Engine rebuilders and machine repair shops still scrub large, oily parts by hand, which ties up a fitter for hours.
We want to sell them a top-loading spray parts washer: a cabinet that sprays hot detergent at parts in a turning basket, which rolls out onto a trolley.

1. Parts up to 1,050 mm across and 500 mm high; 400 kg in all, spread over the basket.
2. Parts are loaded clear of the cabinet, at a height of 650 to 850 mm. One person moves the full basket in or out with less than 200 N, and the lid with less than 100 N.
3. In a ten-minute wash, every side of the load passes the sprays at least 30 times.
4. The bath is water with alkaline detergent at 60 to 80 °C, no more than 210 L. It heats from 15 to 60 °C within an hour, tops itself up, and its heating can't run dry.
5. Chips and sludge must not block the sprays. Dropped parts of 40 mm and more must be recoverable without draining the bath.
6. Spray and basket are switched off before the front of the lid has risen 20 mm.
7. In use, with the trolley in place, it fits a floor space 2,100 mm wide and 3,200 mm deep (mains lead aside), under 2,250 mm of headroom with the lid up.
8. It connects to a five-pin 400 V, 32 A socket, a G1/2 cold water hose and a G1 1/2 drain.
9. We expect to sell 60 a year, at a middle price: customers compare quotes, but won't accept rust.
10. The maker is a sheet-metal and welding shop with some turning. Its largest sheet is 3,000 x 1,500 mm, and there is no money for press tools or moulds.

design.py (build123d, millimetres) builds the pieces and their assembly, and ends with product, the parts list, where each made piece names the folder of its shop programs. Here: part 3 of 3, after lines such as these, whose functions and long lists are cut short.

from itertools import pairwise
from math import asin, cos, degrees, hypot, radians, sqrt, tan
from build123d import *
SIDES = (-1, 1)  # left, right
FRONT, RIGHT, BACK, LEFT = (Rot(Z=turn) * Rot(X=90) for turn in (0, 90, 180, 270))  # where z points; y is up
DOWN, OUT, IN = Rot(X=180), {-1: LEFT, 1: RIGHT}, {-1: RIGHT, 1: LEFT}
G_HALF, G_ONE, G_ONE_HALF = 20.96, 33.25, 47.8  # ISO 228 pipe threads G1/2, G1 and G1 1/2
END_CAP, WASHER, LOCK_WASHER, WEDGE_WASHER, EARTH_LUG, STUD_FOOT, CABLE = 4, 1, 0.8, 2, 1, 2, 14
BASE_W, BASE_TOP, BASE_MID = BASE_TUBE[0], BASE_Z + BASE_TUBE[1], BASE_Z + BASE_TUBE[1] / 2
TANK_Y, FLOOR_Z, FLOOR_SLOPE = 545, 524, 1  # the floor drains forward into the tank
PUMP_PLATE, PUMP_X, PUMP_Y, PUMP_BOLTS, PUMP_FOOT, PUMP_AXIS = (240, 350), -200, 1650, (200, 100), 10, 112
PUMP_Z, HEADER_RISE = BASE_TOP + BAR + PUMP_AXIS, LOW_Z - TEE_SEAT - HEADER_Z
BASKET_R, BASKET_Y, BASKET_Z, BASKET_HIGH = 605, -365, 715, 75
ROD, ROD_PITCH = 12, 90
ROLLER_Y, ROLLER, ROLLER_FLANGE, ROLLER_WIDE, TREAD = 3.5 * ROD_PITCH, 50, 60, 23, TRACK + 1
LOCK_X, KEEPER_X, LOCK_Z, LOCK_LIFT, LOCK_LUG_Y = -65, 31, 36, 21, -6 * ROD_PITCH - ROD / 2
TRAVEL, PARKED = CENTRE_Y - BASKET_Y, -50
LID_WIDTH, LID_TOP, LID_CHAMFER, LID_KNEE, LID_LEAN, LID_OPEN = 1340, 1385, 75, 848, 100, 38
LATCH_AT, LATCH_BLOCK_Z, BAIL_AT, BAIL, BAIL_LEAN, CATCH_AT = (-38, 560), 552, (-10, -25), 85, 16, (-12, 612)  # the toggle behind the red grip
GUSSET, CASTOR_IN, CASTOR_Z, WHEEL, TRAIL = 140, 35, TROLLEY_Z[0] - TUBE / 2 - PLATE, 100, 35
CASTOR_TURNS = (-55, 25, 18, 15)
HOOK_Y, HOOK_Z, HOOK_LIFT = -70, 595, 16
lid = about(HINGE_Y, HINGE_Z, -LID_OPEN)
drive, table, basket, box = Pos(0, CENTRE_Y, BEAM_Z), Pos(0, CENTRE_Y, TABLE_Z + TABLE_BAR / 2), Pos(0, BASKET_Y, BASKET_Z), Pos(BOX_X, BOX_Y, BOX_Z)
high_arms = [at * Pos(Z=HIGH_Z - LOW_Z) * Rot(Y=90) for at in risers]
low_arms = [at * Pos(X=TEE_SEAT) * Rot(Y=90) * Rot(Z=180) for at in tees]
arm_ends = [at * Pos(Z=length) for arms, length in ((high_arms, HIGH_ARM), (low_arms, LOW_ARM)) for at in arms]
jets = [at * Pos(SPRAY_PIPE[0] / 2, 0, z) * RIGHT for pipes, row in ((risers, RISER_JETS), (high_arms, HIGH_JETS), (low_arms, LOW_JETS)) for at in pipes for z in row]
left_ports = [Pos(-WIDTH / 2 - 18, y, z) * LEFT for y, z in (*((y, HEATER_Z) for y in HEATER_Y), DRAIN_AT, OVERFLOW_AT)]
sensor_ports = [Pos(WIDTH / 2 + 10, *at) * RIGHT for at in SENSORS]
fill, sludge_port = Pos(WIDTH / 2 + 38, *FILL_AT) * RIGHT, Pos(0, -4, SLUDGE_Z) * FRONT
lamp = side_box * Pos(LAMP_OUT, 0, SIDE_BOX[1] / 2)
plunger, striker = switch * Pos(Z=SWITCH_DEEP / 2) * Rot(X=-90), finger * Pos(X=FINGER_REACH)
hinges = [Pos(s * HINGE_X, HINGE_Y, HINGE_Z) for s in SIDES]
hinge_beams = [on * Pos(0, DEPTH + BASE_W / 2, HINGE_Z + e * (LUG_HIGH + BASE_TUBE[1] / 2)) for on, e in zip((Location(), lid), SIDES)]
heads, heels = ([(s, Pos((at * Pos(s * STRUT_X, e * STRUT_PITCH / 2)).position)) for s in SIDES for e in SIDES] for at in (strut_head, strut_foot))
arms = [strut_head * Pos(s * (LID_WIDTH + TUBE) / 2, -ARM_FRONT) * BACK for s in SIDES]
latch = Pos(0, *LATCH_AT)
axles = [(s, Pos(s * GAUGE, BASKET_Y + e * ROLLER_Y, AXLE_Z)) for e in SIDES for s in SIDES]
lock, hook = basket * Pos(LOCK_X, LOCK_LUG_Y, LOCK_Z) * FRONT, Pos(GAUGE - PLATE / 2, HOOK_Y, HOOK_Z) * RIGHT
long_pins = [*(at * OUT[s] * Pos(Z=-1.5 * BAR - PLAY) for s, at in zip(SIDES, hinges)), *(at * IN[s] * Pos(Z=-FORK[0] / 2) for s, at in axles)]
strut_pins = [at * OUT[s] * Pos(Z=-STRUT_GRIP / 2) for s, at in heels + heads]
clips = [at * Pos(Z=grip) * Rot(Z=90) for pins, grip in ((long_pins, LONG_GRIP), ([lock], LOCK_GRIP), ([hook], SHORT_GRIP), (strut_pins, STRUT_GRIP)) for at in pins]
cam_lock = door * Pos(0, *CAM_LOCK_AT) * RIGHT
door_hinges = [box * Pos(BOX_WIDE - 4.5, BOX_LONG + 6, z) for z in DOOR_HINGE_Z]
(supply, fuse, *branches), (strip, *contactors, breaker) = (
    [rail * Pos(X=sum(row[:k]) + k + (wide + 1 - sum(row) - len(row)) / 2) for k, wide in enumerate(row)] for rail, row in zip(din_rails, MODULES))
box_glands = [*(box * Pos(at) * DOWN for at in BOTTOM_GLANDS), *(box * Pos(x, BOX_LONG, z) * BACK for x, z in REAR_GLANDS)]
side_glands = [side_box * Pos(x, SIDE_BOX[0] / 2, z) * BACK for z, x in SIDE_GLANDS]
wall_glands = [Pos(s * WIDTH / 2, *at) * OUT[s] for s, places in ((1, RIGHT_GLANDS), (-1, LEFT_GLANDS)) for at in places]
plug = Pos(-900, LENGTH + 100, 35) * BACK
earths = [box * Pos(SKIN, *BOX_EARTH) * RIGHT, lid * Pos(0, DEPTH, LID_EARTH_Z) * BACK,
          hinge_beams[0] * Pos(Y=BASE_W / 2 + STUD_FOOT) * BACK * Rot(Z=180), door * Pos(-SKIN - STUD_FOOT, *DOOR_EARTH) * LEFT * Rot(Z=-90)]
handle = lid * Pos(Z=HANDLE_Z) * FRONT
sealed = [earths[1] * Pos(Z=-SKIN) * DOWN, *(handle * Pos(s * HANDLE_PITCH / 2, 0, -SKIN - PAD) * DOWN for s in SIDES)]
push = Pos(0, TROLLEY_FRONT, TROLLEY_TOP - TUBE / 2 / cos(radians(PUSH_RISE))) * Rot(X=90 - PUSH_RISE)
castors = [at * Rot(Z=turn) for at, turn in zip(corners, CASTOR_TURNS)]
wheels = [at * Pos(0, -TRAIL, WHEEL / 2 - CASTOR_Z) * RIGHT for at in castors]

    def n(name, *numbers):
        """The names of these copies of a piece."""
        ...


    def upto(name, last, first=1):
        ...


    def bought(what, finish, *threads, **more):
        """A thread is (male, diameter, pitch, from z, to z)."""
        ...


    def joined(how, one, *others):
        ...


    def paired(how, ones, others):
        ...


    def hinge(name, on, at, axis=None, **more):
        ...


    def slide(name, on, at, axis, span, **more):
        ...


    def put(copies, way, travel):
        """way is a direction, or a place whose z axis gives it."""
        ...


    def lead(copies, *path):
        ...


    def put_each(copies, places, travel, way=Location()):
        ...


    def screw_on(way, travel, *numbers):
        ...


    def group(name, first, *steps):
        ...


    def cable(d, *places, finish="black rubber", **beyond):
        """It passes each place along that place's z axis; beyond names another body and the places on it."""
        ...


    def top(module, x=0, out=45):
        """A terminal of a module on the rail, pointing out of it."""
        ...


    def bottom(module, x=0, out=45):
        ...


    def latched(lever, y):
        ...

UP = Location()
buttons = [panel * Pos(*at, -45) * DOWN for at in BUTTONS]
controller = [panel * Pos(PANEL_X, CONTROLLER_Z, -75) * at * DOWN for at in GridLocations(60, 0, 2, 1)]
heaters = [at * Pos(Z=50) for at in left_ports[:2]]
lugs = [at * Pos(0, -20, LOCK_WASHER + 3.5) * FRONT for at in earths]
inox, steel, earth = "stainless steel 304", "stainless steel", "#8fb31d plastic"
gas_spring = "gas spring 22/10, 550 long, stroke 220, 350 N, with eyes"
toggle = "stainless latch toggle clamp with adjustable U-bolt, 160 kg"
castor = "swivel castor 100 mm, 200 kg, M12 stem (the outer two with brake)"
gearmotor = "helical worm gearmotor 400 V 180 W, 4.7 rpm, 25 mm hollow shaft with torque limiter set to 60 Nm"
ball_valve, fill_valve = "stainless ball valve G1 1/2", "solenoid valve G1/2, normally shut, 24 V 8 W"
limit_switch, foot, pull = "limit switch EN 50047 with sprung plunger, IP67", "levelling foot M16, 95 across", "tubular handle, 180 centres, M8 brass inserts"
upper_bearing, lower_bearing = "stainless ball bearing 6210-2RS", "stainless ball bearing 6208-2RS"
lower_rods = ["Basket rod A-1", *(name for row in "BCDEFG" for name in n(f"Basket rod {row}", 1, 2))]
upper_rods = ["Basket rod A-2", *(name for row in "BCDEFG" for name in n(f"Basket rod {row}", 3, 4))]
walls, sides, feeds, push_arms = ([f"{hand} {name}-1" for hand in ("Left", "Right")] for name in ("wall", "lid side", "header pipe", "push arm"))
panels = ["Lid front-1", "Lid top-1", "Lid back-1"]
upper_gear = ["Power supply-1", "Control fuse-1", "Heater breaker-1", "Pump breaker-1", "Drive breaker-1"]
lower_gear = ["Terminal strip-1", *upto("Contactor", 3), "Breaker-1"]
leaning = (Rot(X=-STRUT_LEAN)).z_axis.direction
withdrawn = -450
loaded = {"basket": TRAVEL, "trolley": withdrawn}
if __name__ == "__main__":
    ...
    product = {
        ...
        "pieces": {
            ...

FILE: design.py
            "Small socket": bought("weld socket G1/2", steel, (False, G_HALF, 1.814, 0, 16), material=inox),
            "Sludge plug": bought("hexagon pipe plug G1/2", "brass", (True, G_HALF, 1.814, 0, -12), material="brass CW617N"),
            "Fill nipple": bought("weld nipple G1/2", steel, (True, G_HALF, 1.814, 0, 18), material=inox),
            "Heater": bought("screw-in immersion heater G1 1/2, 400 V 7000 W, with limit thermostat and thermal cut-out", steel, (True, G_ONE_HALF, 2.309, 0, -20), grams=2200),
            "Drain valve": bought(ball_valve, steel, (True, G_ONE_HALF, 2.309, 0, -20), (False, G_ONE_HALF, 2.309, 74, 90), material=inox),
            "Drain lever": bought(ball_valve, steel, material=inox),
            "Level switch": bought("level switch G1/2, 24 V", steel, (True, G_HALF, 1.814, 0, -14), grams=150),
            "Temperature probe": bought("Pt100 temperature probe G1/2", steel, (True, G_HALF, 1.814, 0, -14), grams=120),
            "Fill valve": bought(fill_valve, "brass", (False, G_HALF, 1.814, 0, 14), material="brass CW617N"),
            "Valve coil": bought(fill_valve, "#1b5cae plastic", grams=150),
            "Level lamp": bought("red LED signal lamp 22 mm, 24 V 0.5 W", "#e8230f plastic", (True, 22, 1.5, 0, -14)),
            "Upper inner ring": bought(upper_bearing, steel),
            "Upper outer ring": bought(upper_bearing, steel),
            "Lower inner ring": bought(lower_bearing, steel),
            "Lower outer ring": bought(lower_bearing, steel),
            "Shaft circlip": bought("circlip DIN 471 50x2", steel),
            "Bore circlip": bought("circlip DIN 472 90x3", steel),
            "Shaft seal": bought("shaft seal DIN 3760 60x90x10", "black rubber", material="rubber FKM"),
            "Hub key": bought("parallel key DIN 6885 14x9x40", steel, material=inox),
            "Drive key": bought("parallel key DIN 6885 8x7x50", steel, material=inox),
            "Gearmotor": bought(gearmotor, "#2c4f8c paint", grams=9000),
            "Output sleeve": bought(gearmotor, "steel"),
            "Roller bush": bought("graphite-plugged plain bush 10x14x20", "bronze", material="phosphor bronze"),
            "Hinge bush": bought("graphite-plugged plain bush 10x14x10", "bronze", material="phosphor bronze"),
            "Large end cap": bought("ribbed end cap for 60x40 tube", "black plastic", material="LDPE"),
            "Small end cap": bought("ribbed end cap for 30x30 tube", "black plastic", material="LDPE"),
            "Strut rod": bought(gas_spring, "chrome"),
            "Strut tube": bought(gas_spring, "black paint"),
            "Handle end": bought(pull, "black plastic", (False, 8, 1.25, 0, 18), material="PA6-GF30"),
            "Handle bar": bought(pull, "aluminium"),
            "Latch base": bought(toggle, steel, material=inox),
            "Latch lever": bought(toggle, steel, material=inox),
            "Latch grip": bought(toggle, "#e01b14 plastic"),
            "Latch bail": bought(toggle, steel, material=inox),
            "Latch catch": bought("weld-on catch for a toggle latch", steel, material=inox),
            "Lid switch": bought(limit_switch, "black plastic"),
            "Switch plunger": bought(limit_switch, steel),
            "Box hinge": bought("weld-on lift-off hinge 60", "#cfd0d0 paint", material="mild steel S235"),
            "Door hinge": bought("weld-on lift-off hinge 60", "#cfd0d0 paint", material="mild steel S235"),
            "Cam lock": bought("quarter-turn cam lock", "chrome", (True, 22, 1.5, 0, -16)),
            "Lock barrel": bought("quarter-turn cam lock", "chrome"),
            "Lock cam": bought("quarter-turn cam lock", "chrome"),
            "Controller": bought("temperature controller 96x96 with wash timer and splash frame, 24 V 5 W", "black plastic", grams=350),
            "Controller clamp": bought("panel clip for a 92 mm instrument", "black plastic"),
            "Start button": bought("green push button 22 mm, 24 V", "#12b08a plastic", (True, 22, 1.5, 0, -14)),
            "Stop button": bought("amber push button 22 mm, 24 V", "#f7b50c plastic", (True, 22, 1.5, 0, -14)),
            "Selector": bought("selector switch 22 mm, 24 V", "black plastic", (True, 22, 1.5, 0, -14)),
            "Panel nut": bought("panel nut M22x1.5", "black plastic", (False, 22, 1.5, 0, 5)),
            "DIN rail": bought("top-hat rail EN 60715 35x7.5", "zinc steel"),
            "Breaker": bought("four-pole main switch and circuit breaker 400 V 32 A with 30 mA residual current trip", "light grey plastic", grams=600),
            "Heater breaker": bought("three-pole circuit breaker 400 V 25 A", "light grey plastic", grams=350),
            "Pump breaker": bought("motor-protective circuit breaker 400 V, 4 to 6.3 A", "light grey plastic", grams=280),
            "Drive breaker": bought("motor-protective circuit breaker 400 V, 0.63 to 1 A", "light grey plastic", grams=280),
            "Control fuse": bought("two-pole fuse holder with 10x38 fuses 400 V 2 A", "light grey plastic", grams=120),
            "Power supply": bought("rail power supply 400 V to 24 V 60 W, short-circuit proof", "light grey plastic", grams=350),
            "Terminal strip": bought("triple-deck rail terminal blocks with links and earth terminals", "light grey plastic", grams=200),
            "Contactor": bought("three-pole contactor 25 A, coil 24 V", "dark grey plastic", grams=450),
            "Door gasket": bought("soft self-adhesive EPDM foam strip 12x20", "black rubber", material="foam"),
            "Gland": bought("cable gland M20", "black plastic", (True, 20, 1.5, 0, -10)),
            "Gland nut": bought("gland nut M20x1.5", "black plastic", (False, 20, 1.5, 0, 5)),
            "Earth stud": bought("flanged weld stud for earthing M8x16", steel, (True, 8, 1.25, 1, 16), material=inox),
            "Lock washer": bought("serrated lock washer DIN 6798 M8", steel),
            "Wedge washer": bought("wedge-locking washer DIN 25201 M10", steel),
            "Hub washer": bought("serrated lock washer DIN 6798 M12", steel),
            "Cover washer": bought("serrated lock washer DIN 6798 J M5", steel),
            "Bonded seal": bought("bonded sealing washer M8, stainless with NBR lip", steel),
            "Earth lug": bought("ring cable lug M8, 6 mm2", "zinc steel", material="copper"),
            "Castor stem": bought(castor, "zinc steel", (True, 12, 1.75, 0, 22)),
            "Castor fork": bought(castor, "zinc steel"),
            "Castor wheel": bought(castor, "#dcdad6 plastic", material="PA6"),
            "Brake pedal": bought(castor, "zinc steel"),
            "Mains plug": bought("five-pin mains plug IEC 60309 400 V 32 A", "#c0281e plastic", grams=300),
            **{name: {"bought": size, "finish": steel} for name, size in {
                "Foot nut": "ISO4032 M16", "Nut": "ISO4032 M8", "Stud nut": "ISO4032 M5", "Rail stud": "STUD M5x10", "Pin clip": "DIN6799 8",
                "Castor nut": "ISO7040 M12", "Lock nut": "ISO7040 M8",
                "Cover screw": "ISO4762 M5x12", "Switch screw": "ISO4762 M4x40", "Rail screw": "ISO4762 M8x50", "Bolt": "ISO4017 M8x16",
                "Handle bolt": "ISO4017 M8x20", "Striker screw": "ISO4017 M8x30", "Pump bolt": "ISO4017 M10x25",
                "Gearmotor bolt": "ISO4017 M10x30", "Hub bolt": "ISO4017 M12x30"}.items()},
        },
        "bodies": {
            "frame": ["Tank pan-1"],
            "turntable": ["Spindle-1", "Upper inner ring-1", "Lower inner ring-1", "Shaft circlip-1", "Hub key-1", "Drive key-1", "Output sleeve-1",
                          "Hub-1", "Hub cap-1", "Hub washer-1", "Hub bolt-1", *upto("Cross spoke", 2), *upto("Middle spoke", 2), *upto("Diagonal spoke", 4),
                          *upto("Table bar", 2), *upto("Table rail", 2), *upto("Table track", 2), *upto("Rail eye", 2), "Table keeper-1"],
            "basket": ["Lower hoop-1", "Upper hoop-1", *upto("Basket post", 6), *lower_rods, *upper_rods, *upto("Roller bracket", 4),
                       *upto("Long pin", 6, 3), *upto("Lock lug", 2), "Lock pin-1", *upto("Pin clip", 7, 3)],
            "basket lock": ["Basket lock-1"],
            "lid": [*panels, *sides, "Vent stub-1", "Hinge beam-2", *upto("Lid lug", 2), *upto("Hinge bush", 2), *upto("Strut arm", 2),
                    *upto("Lid strut pin", 4), *upto("Pin clip", 16, 13), *upto("Handle end", 2), "Handle bar-1", "Handle pad-1", *upto("Handle bolt", 2),
                    *upto("Bonded seal", 3), "Bolt-6", "Lock washer-2", "Earth lug-2", *n("Nut", 2, 5, 6), *n("Large end cap", 3, 4), *upto("Small end cap", 2),
                    "Latch catch-1", "Switch finger-1", "Striker screw-1"],
            "latch": ["Latch lever-1", "Latch grip-1"],
            "bail": ["Latch bail-1"],
            "plunger": ["Switch plunger-1"],
            "drain": ["Drain lever-1"],
            "door": ["Box door-1", *upto("Door hinge", 2), "Cam lock-1", "Panel nut-6", "Door gasket-1", "Earth stud-2", "Lock washer-4", "Earth lug-4", "Nut-4"],
            "door lock": ["Lock barrel-1", "Lock cam-1"],
            "trolley": [*upto("Trolley leg", 4), *upto("Trolley side", 4), *upto("Castor plate", 4), *upto("Castor stem", 4), *upto("Castor nut", 4),
                        *(name for piece in ("Trolley cross", "Trolley bearer", "Trolley rail", "Track rod", "Front tab", "Rear tab", "Rail stop", "Dock shoe") for name in upto(piece, 2)),
                        *upto("Rail dowel", 2), *upto("Bearer sleeve", 4), *upto("Rail screw", 4), *upto("Lock nut", 8, 5),
                        *push_arms, "Push bar-1", "Trolley keeper-1", "Short pin-1", "Pin clip-8"],
            "dock hook": ["Dock hook-1"],
            **{f"{body} {k}": [f"{piece}-{k}" for piece in pieces if piece != "Brake pedal" or k < 3] for k in range(1, 5) for body, pieces in {
                "roller": ["Roller", "Roller bush"], "strut": ["Strut rod"], "stroke": ["Strut tube"], "swivel": ["Castor fork", "Brake pedal"], "wheel": ["Castor wheel"]}.items()},
        },
        # Pipe threads and nozzles are set with sealant, and screws without lock nut or lock washer with thread locker
        "joins": [
            *(join for end in upto("Base end", 2) + upto("Base cross", 2) for join in joined("weld", end, *upto("Base side", 2))),
            *paired("weld", upto("Foot plate", 4) * 2, n("Base side", 1, 2, 1, 2) + n("Base end", 1, 1, 2, 2)),
            *joined("weld", "Pump plate-1", "Base cross-2", "Base end-2"),
            *paired("weld", walls, upto("Base side", 2)),
            *(join for wall in walls for join in joined("weld", wall, "Tank pan-1", "Front wall-1", "Rear wall-1", "Beam-1", "Front ledge-1")),
            *joined("weld", "Tank pan-1", "Base end-1", "Base cross-1", "Front wall-1", "Rear wall-1", "Ledge-1", "Strainer-1", "Suction pipe-1", "Bearing housing-1", *feeds),
            *joined("weld", "Beam-1", "Bearing housing-1", "Tapped ring-1", "Header stay-1"),
            *joined("weld", "Rear wall-1", "Ledge-2", *upto("Riser stay", 2)),
            *paired("weld", upto("Riser stay", 2), upto("Riser", 2)),
            *joined("weld", "Front wall-1", "Front ledge-1", *upto("Dock fork", 2), *upto("Rim gusset", 2), "Tapped block-6", "Small socket-4"),
            *joined("weld", "Front ledge-1", *upto("Rim gusset", 2)),
            *joined("weld", "Hinge beam-1", "Rear wall-1", *walls, *upto("Wall lug", 4), "Earth stud-1"),
            *joined("weld", "Hinge beam-2", "Lid back-1", *upto("Lid lug", 2), *upto("Strut arm", 2)),
            *joined("weld", "Left wall-1", *upto("Large socket", 4), *n("Tapped block", 1, 3, 8, 9), "Strut pad-1"),
            *joined("weld", "Right wall-1", *upto("Small socket", 3), "Fill nipple-1", "Nipple pad-1", *n("Tapped block", 2, 4, 5, 7), "Switch block-1", "Strut pad-2", "Box bracket-1"),
            *paired("weld", upto("Wall strut pin", 4) + upto("Lid strut pin", 4), n("Strut pad", 1, 1, 2, 2) + n("Strut arm", 1, 1, 2, 2)),
            *joined("weld", "Fill nipple-1", "Nipple pad-1"),
            *joined("weld", "Header tee-1", "Delivery pipe-1", "Header stay-1", *feeds),
            *paired("weld", feeds + upto("Riser", 2) + upto("Lower spray pipe", 2), upto("Riser tee", 2) * 3),
            *paired("weld", upto("Riser", 2) + upto("Pipe nipple", 4), upto("Upper spray pipe", 2) * 2 + upto("Lower spray pipe", 2)),
            *joined("weld", "Hub-1", *upto("Cross spoke", 2), *upto("Middle spoke", 2), *upto("Diagonal spoke", 4)),
            *paired("weld", [*upto("Middle spoke", 2), *upto("Diagonal spoke", 4), "Table keeper-1"], n("Table bar", 1, 2, 1, 1, 2, 2, 1)),
            *paired("weld", upto("Cross spoke", 2) + upto("Table track", 2) + n("Table bar", 1, 1, 2, 2), upto("Table rail", 2) * 4),
            *paired("weld", upto("Rail eye", 2) * 2, upto("Table rail", 2) + upto("Table track", 2)),
            *joined("weld", "Lower hoop-1", *lower_rods, *upper_rods, *upto("Basket post", 6)),
            *joined("weld", "Upper hoop-1", *upto("Basket post", 6)),
            *([a, b, "weld"] for i, a in enumerate(lower_rods, 1) for j, b in enumerate(upper_rods, 1) if hypot(i // 2, j // 2) * ROD_PITCH < BASKET_R - ROD),
            *joined("weld", "Lock lug-1", "Basket rod A-1", "Basket rod B-2", "Basket rod G-4"),
            *joined("weld", "Lock lug-2", "Basket rod A-1", "Basket rod B-2"),
            *paired("weld", upto("Roller bracket", 4) * 2, n("Basket rod D", 4, 4, 3, 3) + n("Basket rod E", 4, 4, 3, 3)),
            *joined("weld", "Lid front-1", *sides, "Lid top-1", "Handle pad-1", "Latch catch-1"),
            *joined("weld", "Lid top-1", *sides),
            *joined("weld", "Lid back-1", *sides, "Lid top-1", "Vent stub-1"),
            *paired("weld", [*upto("Strut arm", 2), "Switch finger-1"], [*sides, sides[1]]),
            *joined("weld", "Box shell-1", "Box top-1", "Box bottom-1", *upto("Box hinge", 2), *upto("Door sill", 2)),
            *paired("weld", upto("Door sill", 2), ["Box bottom-1", "Box top-1"]),
            *joined("weld", "Box door-1", *upto("Door hinge", 2), "Earth stud-2"),
            *joined("glue", "Box door-1", "Door gasket-1"),
            *paired("weld", upto("Trolley leg", 4) * 4, n("Trolley side", 1, 2, 1, 2, 3, 4, 3, 4) + n("Trolley cross", 1, 1, 2, 2) + n("Trolley bearer", 1, 1, 2, 2)),
            *paired("weld", upto("Castor plate", 4) * 2, n("Trolley side", 1, 2, 1, 2) + n("Trolley cross", 1, 1, 2, 2)),
            *paired("weld", push_arms * 2, upto("Trolley leg", 2) + n("Push bar", 1, 1)),
            *paired("weld", [name for piece in ("Track rod", "Front tab", "Rear tab", "Dock shoe", "Rail dowel") for name in upto(piece, 2)], upto("Trolley rail", 2) * 5),
            *paired("weld", [*upto("Rail stop", 2), "Trolley keeper-1"], [*upto("Track rod", 2), "Trolley bearer-1"]),
            *paired("weld", upto("Bearer sleeve", 4), n("Trolley bearer", 1, 1, 2, 2)),
            # The ribs of the end caps, the lip and jacket of the seal and the clinch heads of the rail studs are drawn as pressed in
            *paired("press", upto("Large end cap", 4) + upto("Small end cap", 2), n("Hinge beam", 1, 1, 2, 2) + upto("Strut arm", 2)),
            *joined("press", "Spindle-1", "Upper inner ring-1", "Lower inner ring-1"),
            *joined("press", "Bearing housing-1", "Upper outer ring-1", "Lower outer ring-1", "Shaft seal-1"),
            *paired("press", upto("Roller bush", 4) + upto("Hinge bush", 2), upto("Roller", 4) + upto("Lid lug", 2)),
            *joined("press", "Box shell-1", *upto("Rail stud", 4)),
            *(join for line in ("Suction", "Delivery") for join in joined("clamp", f"{line} hose-1", f"{line} pipe-1", "Pump-1", *upto(f"{line} clip", 2))),
            *joined("clamp", "Controller-1", "Controller clamp-1"),
            *joined("snap", "DIN rail-1", *upper_gear),
            *joined("snap", "DIN rail-2", *lower_gear),
            *paired("snap", ["Shaft circlip-1", "Bore circlip-1"], ["Spindle-1", "Bearing housing-1"]),
            *paired("rests", n("Drain plate", 1, 1, 2, 2), ["Front ledge-1", "Ledge-1"] * 2),
        ],
        "joints": [
            hinge("lid", "frame", hinges[0] * RIGHT, range=[0, LID_OPEN], after=loaded, holds_by=["Strut tube-1", "Strut rod-1"]),
            # With the lid open, 100 N at the hoop turn it against the torque limiter until its rails face the trolley
            hinge("turntable", "frame", drive, after=loaded, holds_by=["Gearmotor-1", "Output sleeve-1"]),
            # Its rollers run on the trolley's tracks first and then on the turntable's
            slide("basket", "turntable", basket, (0, 1, 0), [PARKED, TRAVEL], after={"basket lock": LOCK_LIFT}, lifts_off=True),
            hinge("basket lock", "basket", lock, range=[0, LOCK_LIFT], holds_by="hand"),
            # Unhooked, it runs anywhere on its castors, empty or with the basket locked on it
            slide("trolley", "frame", hook, (0, 1, 0), [withdrawn, 0], after={"basket": TRAVEL, "dock hook": HOOK_LIFT}, comes_out=True),
            hinge("dock hook", "trolley", hook, range=[0, HOOK_LIFT], holds_by="hand"),
            # Shut, the toggle holds past centre; open, only the friction of its riveted pivots keeps lever and bail where the hand left them
            hinge("latch", "frame", latch * RIGHT, range=[-100, 0], after={"bail": 120}, holds_by=["Latch base-1", "Latch lever-1"]),
            hinge("bail", "latch", latch * Pos(0, *BAIL_AT) * RIGHT, range=[-21, 190], holds_by=["Latch lever-1", "Latch bail-1"]),
            slide("plunger", "frame", plunger, (0, 0, 1), [-6, 0]),
            hinge("drain", "frame", left_ports[2] * Pos(Z=45) * BACK, range=[0, 90], holds_by=["Drain valve-1", "Drain lever-1"]),
            # Once it is open and its earth strap is undone, the door lifts off its hinges
            hinge("door", "frame", door_hinges[0], range=[0, 204], after={"door lock": 90}),
            hinge("door lock", "door", cam_lock, range=[0, 90], holds_by=["Cam lock-1", "Lock cam-1"]),
            # Brake pedals, buttons and selectors move inside their bought units and are drawn at rest
            *(joint for k, (_, axle), (_, heel), swivel, wheel in zip(range(1, 5), axles, heels, castors, wheels) for joint in (
                hinge(f"roller {k}", "basket", axle * RIGHT),
                hinge(f"strut {k}", "frame", heel * RIGHT),
                slide(f"stroke {k}", f"strut {k}", heel, leaning, [-220, 0], holds_by=[f"Strut tube-{k}", f"Strut rod-{k}"]),
                hinge(f"swivel {k}", "trolley", swivel),
                hinge(f"wheel {k}", f"swivel {k}", wheel))),
        ],
        "loops": [{"between": [f"stroke {k}", "lid"], "at": at.position, "axis": (1, 0, 0)} for k, (_, at) in enumerate(heads, 1)],
        # Gas springs, not coils; at their full length they are also the stop of the open lid
        "springs": [{"copy": f"Strut tube-{k}", "from": ["frame", heel.position], "to": ["lid", head.position]} for k, (_, heel), (_, head) in zip(range(1, 5), heels, heads)],
        "followers": [{"joint": "plunger", "between": ["Switch plunger-1", "Striker screw-1"], "toward": 1}],
        "stops": [{"joint": joint, "at": at, "between": pair} for joint, at, *pair in (
            ("lid", LID_OPEN, "Lid front-1", "Front wall-1"),
            ("basket", PARKED, "Roller-1", "Rail stop-1"), ("basket", TRAVEL, "Roller-3", "Table rail-1"),
            ("trolley", 0, "Dock shoe-1", "Dock fork-1"), ("basket lock", 0, "Basket lock-1", "Basket rod A-1"),
            ("dock hook", 0, "Dock hook-1", "Trolley rail-2"), ("latch", 0, "Latch lever-1", "Latch base-1"))],
        "cables": [
            # 400 V, each with three phases and earth (24 A a phase in all): plug, main breaker, a breaker and a contactor for each load
            cable(CABLE, plug * DOWN, wall_glands[5] * DOWN, Pos(-520, 1300, 340) * FRONT, Pos(PUMP_X, 1000, 350) * RIGHT, wall_glands[3], box_glands[6] * DOWN, bottom(breaker, 20) * DOWN),
            cable(8, top(breaker), branches[2] * Pos(50, 0, 45) * BACK, top(branches[2], 12) * DOWN),
            *(cable(8, top(a, 12), top(b, -12) * DOWN) for a, b in pairwise(branches)),
            *(cable(8, bottom(a), top(b) * DOWN) for a, b in zip(branches, contactors)),
            cable(6, top(breaker, -35, 25), bottom(fuse, 0, 25) * DOWN),
            cable(6, top(fuse), top(supply) * DOWN),
            cable(CABLE, bottom(contactors[0]), box_glands[3], Pos(815, 545, 440) * DOWN, wall_glands[0] * DOWN, Pos(300, 600, 305) * LEFT, Pos(-400, 600, 305) * LEFT,
                  wall_glands[4], Pos(-850, 430, 290) * FRONT, heaters[1] * Pos(X=-42) * RIGHT),
            cable(12, heaters[1] * Pos(X=42) * RIGHT, heaters[0] * Pos(X=-42) * RIGHT),
            cable(CABLE, bottom(contactors[1]), box_glands[4], Pos(830, 600, 420) * DOWN, wall_glands[1] * DOWN, Pos(480, 900, 250) * BACK, Pos(PUMP_X + 35, PUMP_Y, PUMP_Z + 100) * LEFT),
            cable(CABLE, bottom(contactors[2]), box_glands[5], wall_glands[2] * DOWN, drive * Pos(190, 90, -165) * FRONT),
            # 24 V, each with all its leads. Links on the terminal strip put the stop button, the lid switch and the lower level switch in series
            # with the coils for pump and drive, that level switch also with the heaters' coil, and the upper one with the fill valve
            cable(5, bottom(supply), top(strip, -10, 25) * DOWN),
            cable(8, controller[0], top(strip, -10, 55) * DOWN),
            *(cable(5, top(strip, 12, 60 - 15 * k), top(at, -12, 80 - 30 * k) * DOWN) for k, at in enumerate(contactors)),
            *(cable(5, bottom(strip, -15, 15 + 15 * k), at * DOWN) for k, at in enumerate(buttons)),
            cable(10, bottom(strip, 12, 62), box * Pos(115, 250, 125) * BACK, box_glands[7], plunger * Pos(Z=-72)),
            cable(10, bottom(strip, -3, 40), box_glands[0], Pos(800, 400, 510) * FRONT, fill * Pos(20, 55, 33) * LEFT),

            cable(CABLE, controller[1], box * Pos(160, 90, 190) * DOWN, box_glands[1], Pos(850, 400, 360) * Rot(X=150), Pos(790, 270, 255) * Rot(Z=-35) * FRONT,
                  side_glands[0] * DOWN, sensor_ports[2] * Pos(11, 0, 22) * LEFT),
            cable(CABLE, bottom(strip, 0, 60), box_glands[2], Pos(835, 425, 370) * Rot(X=145), Pos(785, 290, 270) * Rot(Z=-25) * FRONT,
                  side_glands[1] * DOWN, sensor_ports[1] * Pos(11, 0, 22) * LEFT),
            cable(5, sensor_ports[1] * Pos(0, 11, 22) * BACK, sensor_ports[0] * Pos(0, -11, 22) * BACK),
            cable(5, sensor_ports[1] * Pos(Z=30), lamp * Pos(Z=-35)),
            # Earth: one stud bonds box and cabinet, and a strap crosses the hinges of the lid and of the door
            cable(4, bottom(strip, 12, 15), lugs[0] * DOWN, finish=earth),
            cable(4, lugs[2], finish=earth, lid=(hinge_beams[1] * Pos(Y=BASE_W), lugs[1] * DOWN)),
            cable(4, bottom(strip, 0, 15), box * Pos(150, 300, 40) * BACK, finish=earth, door=[lugs[3] * DOWN]),
        ],
        "order": [
            {"put": upto("Base side", 2)},
            put(upto("Base end", 2) + upto("Base cross", 2), UP, 100),
            put([*upto("Foot plate", 4), "Pump plate-1"], UP, 100),
            put("Left wall-1", LEFT, 100),
            group("beam", "Beam-1", put("Bearing housing-1", UP, 20), put("Tapped ring-1", UP, 170)),
            put("@beam", RIGHT, 100),
            group("header", "Header tee-1", put(feeds[0], LEFT, 40), put(feeds[1], RIGHT, 40), put("Delivery pipe-1", BACK, 40)),
            group("pan", "Tank pan-1", put("Ledge-1", FRONT, 600), put("@header", DOWN, 100)),
            lead("@pan", (0, 0, 85), (1500, 0, 0)),
            put("Header stay-1", DOWN, 400),
            put("Suction pipe-1", BACK, 1300),
            put("Strainer-1", FRONT, 600),
            put("Right wall-1", RIGHT, 100),
            group("front", "Front wall-1", put("Front ledge-1", BACK, 50), put(upto("Rim gusset", 2), BACK, 60),
                  put([*upto("Dock fork", 2), "Tapped block-6", "Small socket-4"], FRONT, 50)),
            put("@front", FRONT, 100),
            *(step for k in (1, 2) for step in (
                group(f"spray {k}", f"Riser tee-{k}", put(f"Riser-{k}", UP, 40), put(f"Upper spray pipe-{k}", high_arms[k - 1], 60),
                      put(f"Lower spray pipe-{k}", low_arms[k - 1], 40), *put_each(n("Pipe nipple", k, k + 2), arm_ends[k - 1::2], 30)),
                put(f"@spray {k}", UP, 300))),
            put(upto("Riser stay", 2), BACK, 200),
            put("Rear wall-1", BACK, 500),
            put(["Hinge beam-1", "Ledge-2"], BACK, 500),
            put([*upto("Wall lug", 4), "Earth stud-1"], BACK, 50),
            put(upto("Tapped block", 4), BACK, 500),
            put([*upto("Large socket", 4), "Strut pad-1", "Nipple pad-1"], LEFT, 50),
            put([*upto("Small socket", 3), "Fill nipple-1", "Strut pad-2", *n("Tapped block", 5, 7, 8, 9), "Switch block-1", "Box bracket-1"], RIGHT, 50),
            *put_each(upto("Wall strut pin", 4), strut_pins[:4], 30),
            group("feet", upto("Foot", 4) + upto("Foot sole", 4), put(upto("Foot nut", 4), UP, 60)),
            put("@feet", DOWN, 60),
            *put_each(upto("Pipe cap", 4), arm_ends, 25),
            *put_each(upto("Nozzle", len(jets)), jets, 10),
            *(lead(f"Drain plate-{k}", (0, 0, 15), (-s * 60, 20, 0), (0, 0, 150)) for k, s in enumerate(SIDES, 1)),
            group("spindle", "Spindle-1", put(["Upper inner ring-1", "Upper outer ring-1"], DOWN, 280), put("Shaft circlip-1", DOWN, 260),
                  put(["Lower inner ring-1", "Lower outer ring-1"], DOWN, 180), put(["Hub key-1", "Drive key-1"], RIGHT, 40)),
            put("@spindle", UP, 300),
            put("Bore circlip-1", UP, 100),
            put("Shaft seal-1", UP, 100),
            group("gearmotor", ["Gearmotor-1", "Output sleeve-1"], put("Centring ring-1", UP, 20)),
            put("@gearmotor", DOWN, 140),
            *(lead(copy, (0, 0, -32), (10, -55, 0), (0, 0, -400)) for copy in ("Wedge washer-8", "Gearmotor bolt-4")),
            put(upto("Wedge washer", 7, 5), DOWN, 400),
            put(upto("Gearmotor bolt", 3), DOWN, 400),
            group("turntable", "Hub-1", put(upto("Cross spoke", 2) + upto("Middle spoke", 2) + upto("Diagonal spoke", 4), UP, 60),
                  put(upto("Table bar", 2), UP, 60), put([*upto("Table rail", 2), "Table keeper-1"], UP, 60), put(upto("Rail eye", 2), FRONT, 30), put(upto("Table track", 2), UP, 30)),
            put("@turntable", UP, 200),
            put("Hub cap-1", UP, 30),
            put("Hub washer-1", UP, 30),
            put("Hub bolt-1", UP, 40),
            put(["Suction hose-1", "Delivery hose-1"], BACK, 60),
            put(upto("Suction clip", 2) + upto("Delivery clip", 2), BACK, 110),
            put("Pump-1", BACK, 500),
            put(upto("Wedge washer", 4), UP, 30),
            put(upto("Pump bolt", 4), UP, 30),
            put([*upto("Heater", 2), "Drain valve-1", "Drain lever-1"], LEFT, 700),
            put([*upto("Level switch", 2), "Temperature probe-1", "Fill valve-1", "Valve coil-1", "Lid switch-1", "Switch plunger-1"], RIGHT, 150),
            put(upto("Switch screw", 2), RIGHT, 50),
            *put_each(upto("Gland", 16, 11), wall_glands, 20),
            *put_each(upto("Gland nut", 16, 11), wall_glands, 20, DOWN),
            group("side box", "Side box-1", put("Level lamp-1", UP, 50), put("Panel nut-5", DOWN, 40), put(n("Gland", 9, 10), BACK, 20), put(n("Gland nut", 9, 10), FRONT, 20)),
            put("@side box", RIGHT, 100),
            *screw_on(BACK, 20, 9, 10),
            *screw_on(DOWN, 20, 13, 14),
            put(["Sludge plug-1", "Latch base-1", "Latch lever-1", "Latch grip-1", "Latch bail-1"], FRONT, 50),
            *screw_on(FRONT, 50, 11, 12),
            group("striker", "Striker screw-1", put("Nut-5", lid, 30)),
            group("lid", panels[1], put(panels[::2], lid * DOWN, 50), put(sides[0], LEFT, 60), put(sides[1], RIGHT, 60), put(["Vent stub-1", "Hinge beam-2"], lid * BACK, 30),
                  put(upto("Lid lug", 2), lid * BACK, 50), put("Strut arm-1", LEFT, 30), put(["Strut arm-2", "Switch finger-1"], RIGHT, 30),
                  *put_each(upto("Lid strut pin", 4), strut_pins[4:], 40), put("Latch catch-1", handle, 30), put("Handle pad-1", lid * BACK, 40), put(upto("Hinge bush", 2), RIGHT, 20),
                  put([*upto("Handle end", 2), "Handle bar-1"], handle, 30), *put_each([*upto("Bonded seal", 3), "Bolt-6", *upto("Handle bolt", 2)], sealed * 2, 30),
                  put("@striker", lid * DOWN, 40), put("Nut-6", lid, 30)),
            put("@lid", UP, 700),
            *put_each(upto("Long pin", 2), long_pins[:2], 50, DOWN),
            *(put([f"Strut rod-{k}", f"Strut tube-{k}"], at, 30) for k, at in enumerate(strut_pins[:4], 1)),
            *put_each(n("Pin clip", 1, 2, *range(9, 17)), clips[:2] + clips[8:], 20, LEFT),
            *put_each(upto("Large end cap", 4) + upto("Small end cap", 2), [RIGHT, LEFT] * 2 + arms, 20, DOWN),
            group("door", "Box door-1", put(upto("Door hinge", 2), BACK, 20), *put_each(["Earth stud-2", "Door gasket-1", "Lock washer-4", "Earth lug-4", "Nut-4"], [LEFT] * 5, 30),
                  put(["Cam lock-1", "Lock barrel-1"], RIGHT, 30), put(["Panel nut-6", "Lock cam-1"], LEFT, 30)),
            group("box", "Box shell-1", put("Box top-1", UP, 20), put("Box bottom-1", DOWN, 20), put(upto("Door sill", 2), RIGHT, 20),
                  put(upto("Box hinge", 2), BACK, 20), put(upto("Rail stud", 4), LEFT, 20)),
            put("@box", RIGHT, 100),
            put(upto("Bolt", 4), RIGHT, 30),
            put([*upto("Lock nut", 4), "Bolt-5"], LEFT, 20),
            *put_each(upto("Lock washer", 3) + upto("Earth lug", 3) + upto("Nut", 3), earths[:3] * 3, 30),
            *put_each(upto("Gland", 8), box_glands, 20),
            lead(upto("Gland nut", 5), (0, 0, 40), (300, 0, 0)),
            put(upto("Gland nut", 8, 6), FRONT, 20),
            put("Fascia-1", FRONT, 20),
            put(["Controller-1", "Start button-1", "Stop button-1", *upto("Selector", 2)], FRONT, 100),
            put(["Controller clamp-1", *upto("Panel nut", 4)], BACK, 75),
            group("gear", upto("DIN rail", 2), put(upper_gear + lower_gear, BACK, 330)),
            put("@gear", RIGHT, 200),
            put(upto("Stud nut", 4), RIGHT, 200),
            lead("@door", (0, 0, 25), (0, 16, 0), (100, 0, 0)),
            put("Mains plug-1", UP, 100),
            put("Pump cover-1", BACK, 500),
            *screw_on(UP, 20, 1, 2, 3, 4),
            *screw_on(BACK, 20, 5, 6, 7, 8),
            put("Hatch-1", LEFT, 20),
            *screw_on(LEFT, 20, 15, 16, 17, 18),
            group("rails", upto("Trolley rail", 2), put(upto("Track rod", 2), UP, 20), put(upto("Rail stop", 2), UP, 20), put(upto("Front tab", 2), FRONT, 20),
                  put(upto("Rear tab", 2) + upto("Dock shoe", 2), DOWN, 20), put(upto("Rail dowel", 2), BACK, 20)),
            group("trolley", upto("Trolley leg", 4), put(upto("Trolley side", 2), DOWN, 50), put(n("Trolley side", 3, 4), UP, 50),
                  put(upto("Trolley cross", 2), DOWN, 50), put(upto("Trolley bearer", 2), UP, 50),
                  put(push_arms + upto("Bearer sleeve", 2), FRONT, 40), put(n("Bearer sleeve", 3, 4), BACK, 40),
                  put("Push bar-1", push, 50), put("Trolley keeper-1", UP, 100), put(upto("Castor plate", 4), DOWN, 20),
                  put([*upto("Castor stem", 4), *upto("Castor fork", 4), *upto("Castor wheel", 4), *upto("Brake pedal", 2)], DOWN, 40),
                  put(upto("Castor nut", 4), UP, 40), put("@rails", UP, 200), put(upto("Rail screw", 2), FRONT, 200),
                  lead(n("Rail screw", 3, 4), (0, -200, 0), (0, 0, -600)),
                  lead(n("Lock nut", 5, 6), (0, 200, 0), (0, 0, -600)), lead(n("Lock nut", 7, 8), (0, 30, 0), (0, 0, -120), (0, 400, 0))),
            put("@trolley", FRONT, 400),
            lead("Short pin-1", (-40, 0, 0), (0, 0, 200)),
            lead("Dock hook-1", (30, 0, 0), (0, 10, 0), (0, 0, 200)),
            put("Pin clip-8", clips[7] * LEFT, 20),
            group("rollers", upto("Roller", 4), put(upto("Roller bush", 4), RIGHT, 30)),
            group("basket", "Lower hoop-1", put(lower_rods, UP, 50), put(upper_rods, UP, 50), put([*upto("Basket post", 6), *upto("Roller bracket", 4), *upto("Lock lug", 2)], UP, 80),
                  put("Upper hoop-1", UP, 40), put("@rollers", DOWN, 60), *put_each(upto("Long pin", 6, 3), long_pins[2:], 40, DOWN),
                  put("Basket lock-1", UP, 150), put("Lock pin-1", BACK, 30), *put_each(upto("Pin clip", 7, 3), clips[2:7], 20, LEFT)),
            put("@basket", UP, 200),
        ],
        "show": [
            {"move": {"basket lock": LOCK_LIFT}, "seconds": 0.2},
            {"move": {"basket": TRAVEL, **{f"roller {k}": -degrees(2 * TRAVEL / ROLLER) for k in range(1, 5)}}, "seconds": 1.4},
            {"move": {"basket lock": 0, "dock hook": HOOK_LIFT, **{f"swivel {k}": 180 - turn for k, turn in enumerate(CASTOR_TURNS, 1)}}, "seconds": 0.4},
            {"move": {"trolley": withdrawn, **{f"wheel {k}": degrees(2 * withdrawn / WHEEL) for k in range(1, 5)}}, "seconds": 0.8},
            {"move": {"turntable": 180, "dock hook": 0}, "seconds": 1.6, "steady": True},
            {"move": {"lid": LID_OPEN}, "seconds": 1},
            *(latched(*step) for step in ((-45, 2 * CATCH_AT[0]), (-45, CATCH_AT[0]), (-22, CATCH_AT[0]), (0, CATCH_AT[0]))),
            {"move": {"turntable": 240}, "seconds": 0.5, "steady": True},
        ],
        "carries": [{"on": upper_rods, "newtons": 4300}],
        "spec": {
            "volts": 400, "watts": 16400, "hot": {"Heater-1": 110, "Heater-2": 110},  # the supply has three phases
            "mates": [["Drain valve-1", "G1 1/2"], ["Large socket-4", "G1 1/2"], ["Fill valve-1", "G1/2"]],
            "work": [{"drive": "basket", "by": "arm", "out": "basket", "travel": TRAVEL - PARKED}, {"drive": "lid", "by": "arm", "out": "plunger", "travel": 4}],
            "loads": [{"in": "Riser-1", "bar": 3}, {"in": "Delivery pipe-1", "bar": 3}, {"joint": "turntable", "newton_metres": 100}],
            "flows": [{"of": "water", "bar": 3, "in": (PUMP_X, TANK_Y + 100, PUMP_Z), "out": (jets[0] * Pos(Z=6)).position, "bore": 1.8},
                      {"of": "water", "bar": 0.03, "in": (left_ports[2] * Pos(Z=-15)).position, "out": (left_ports[2] * Pos(Z=85)).position,
                       "open": {"drain": 90}, "shut": {"drain": 0}, "bore": 32}],
        },
    }
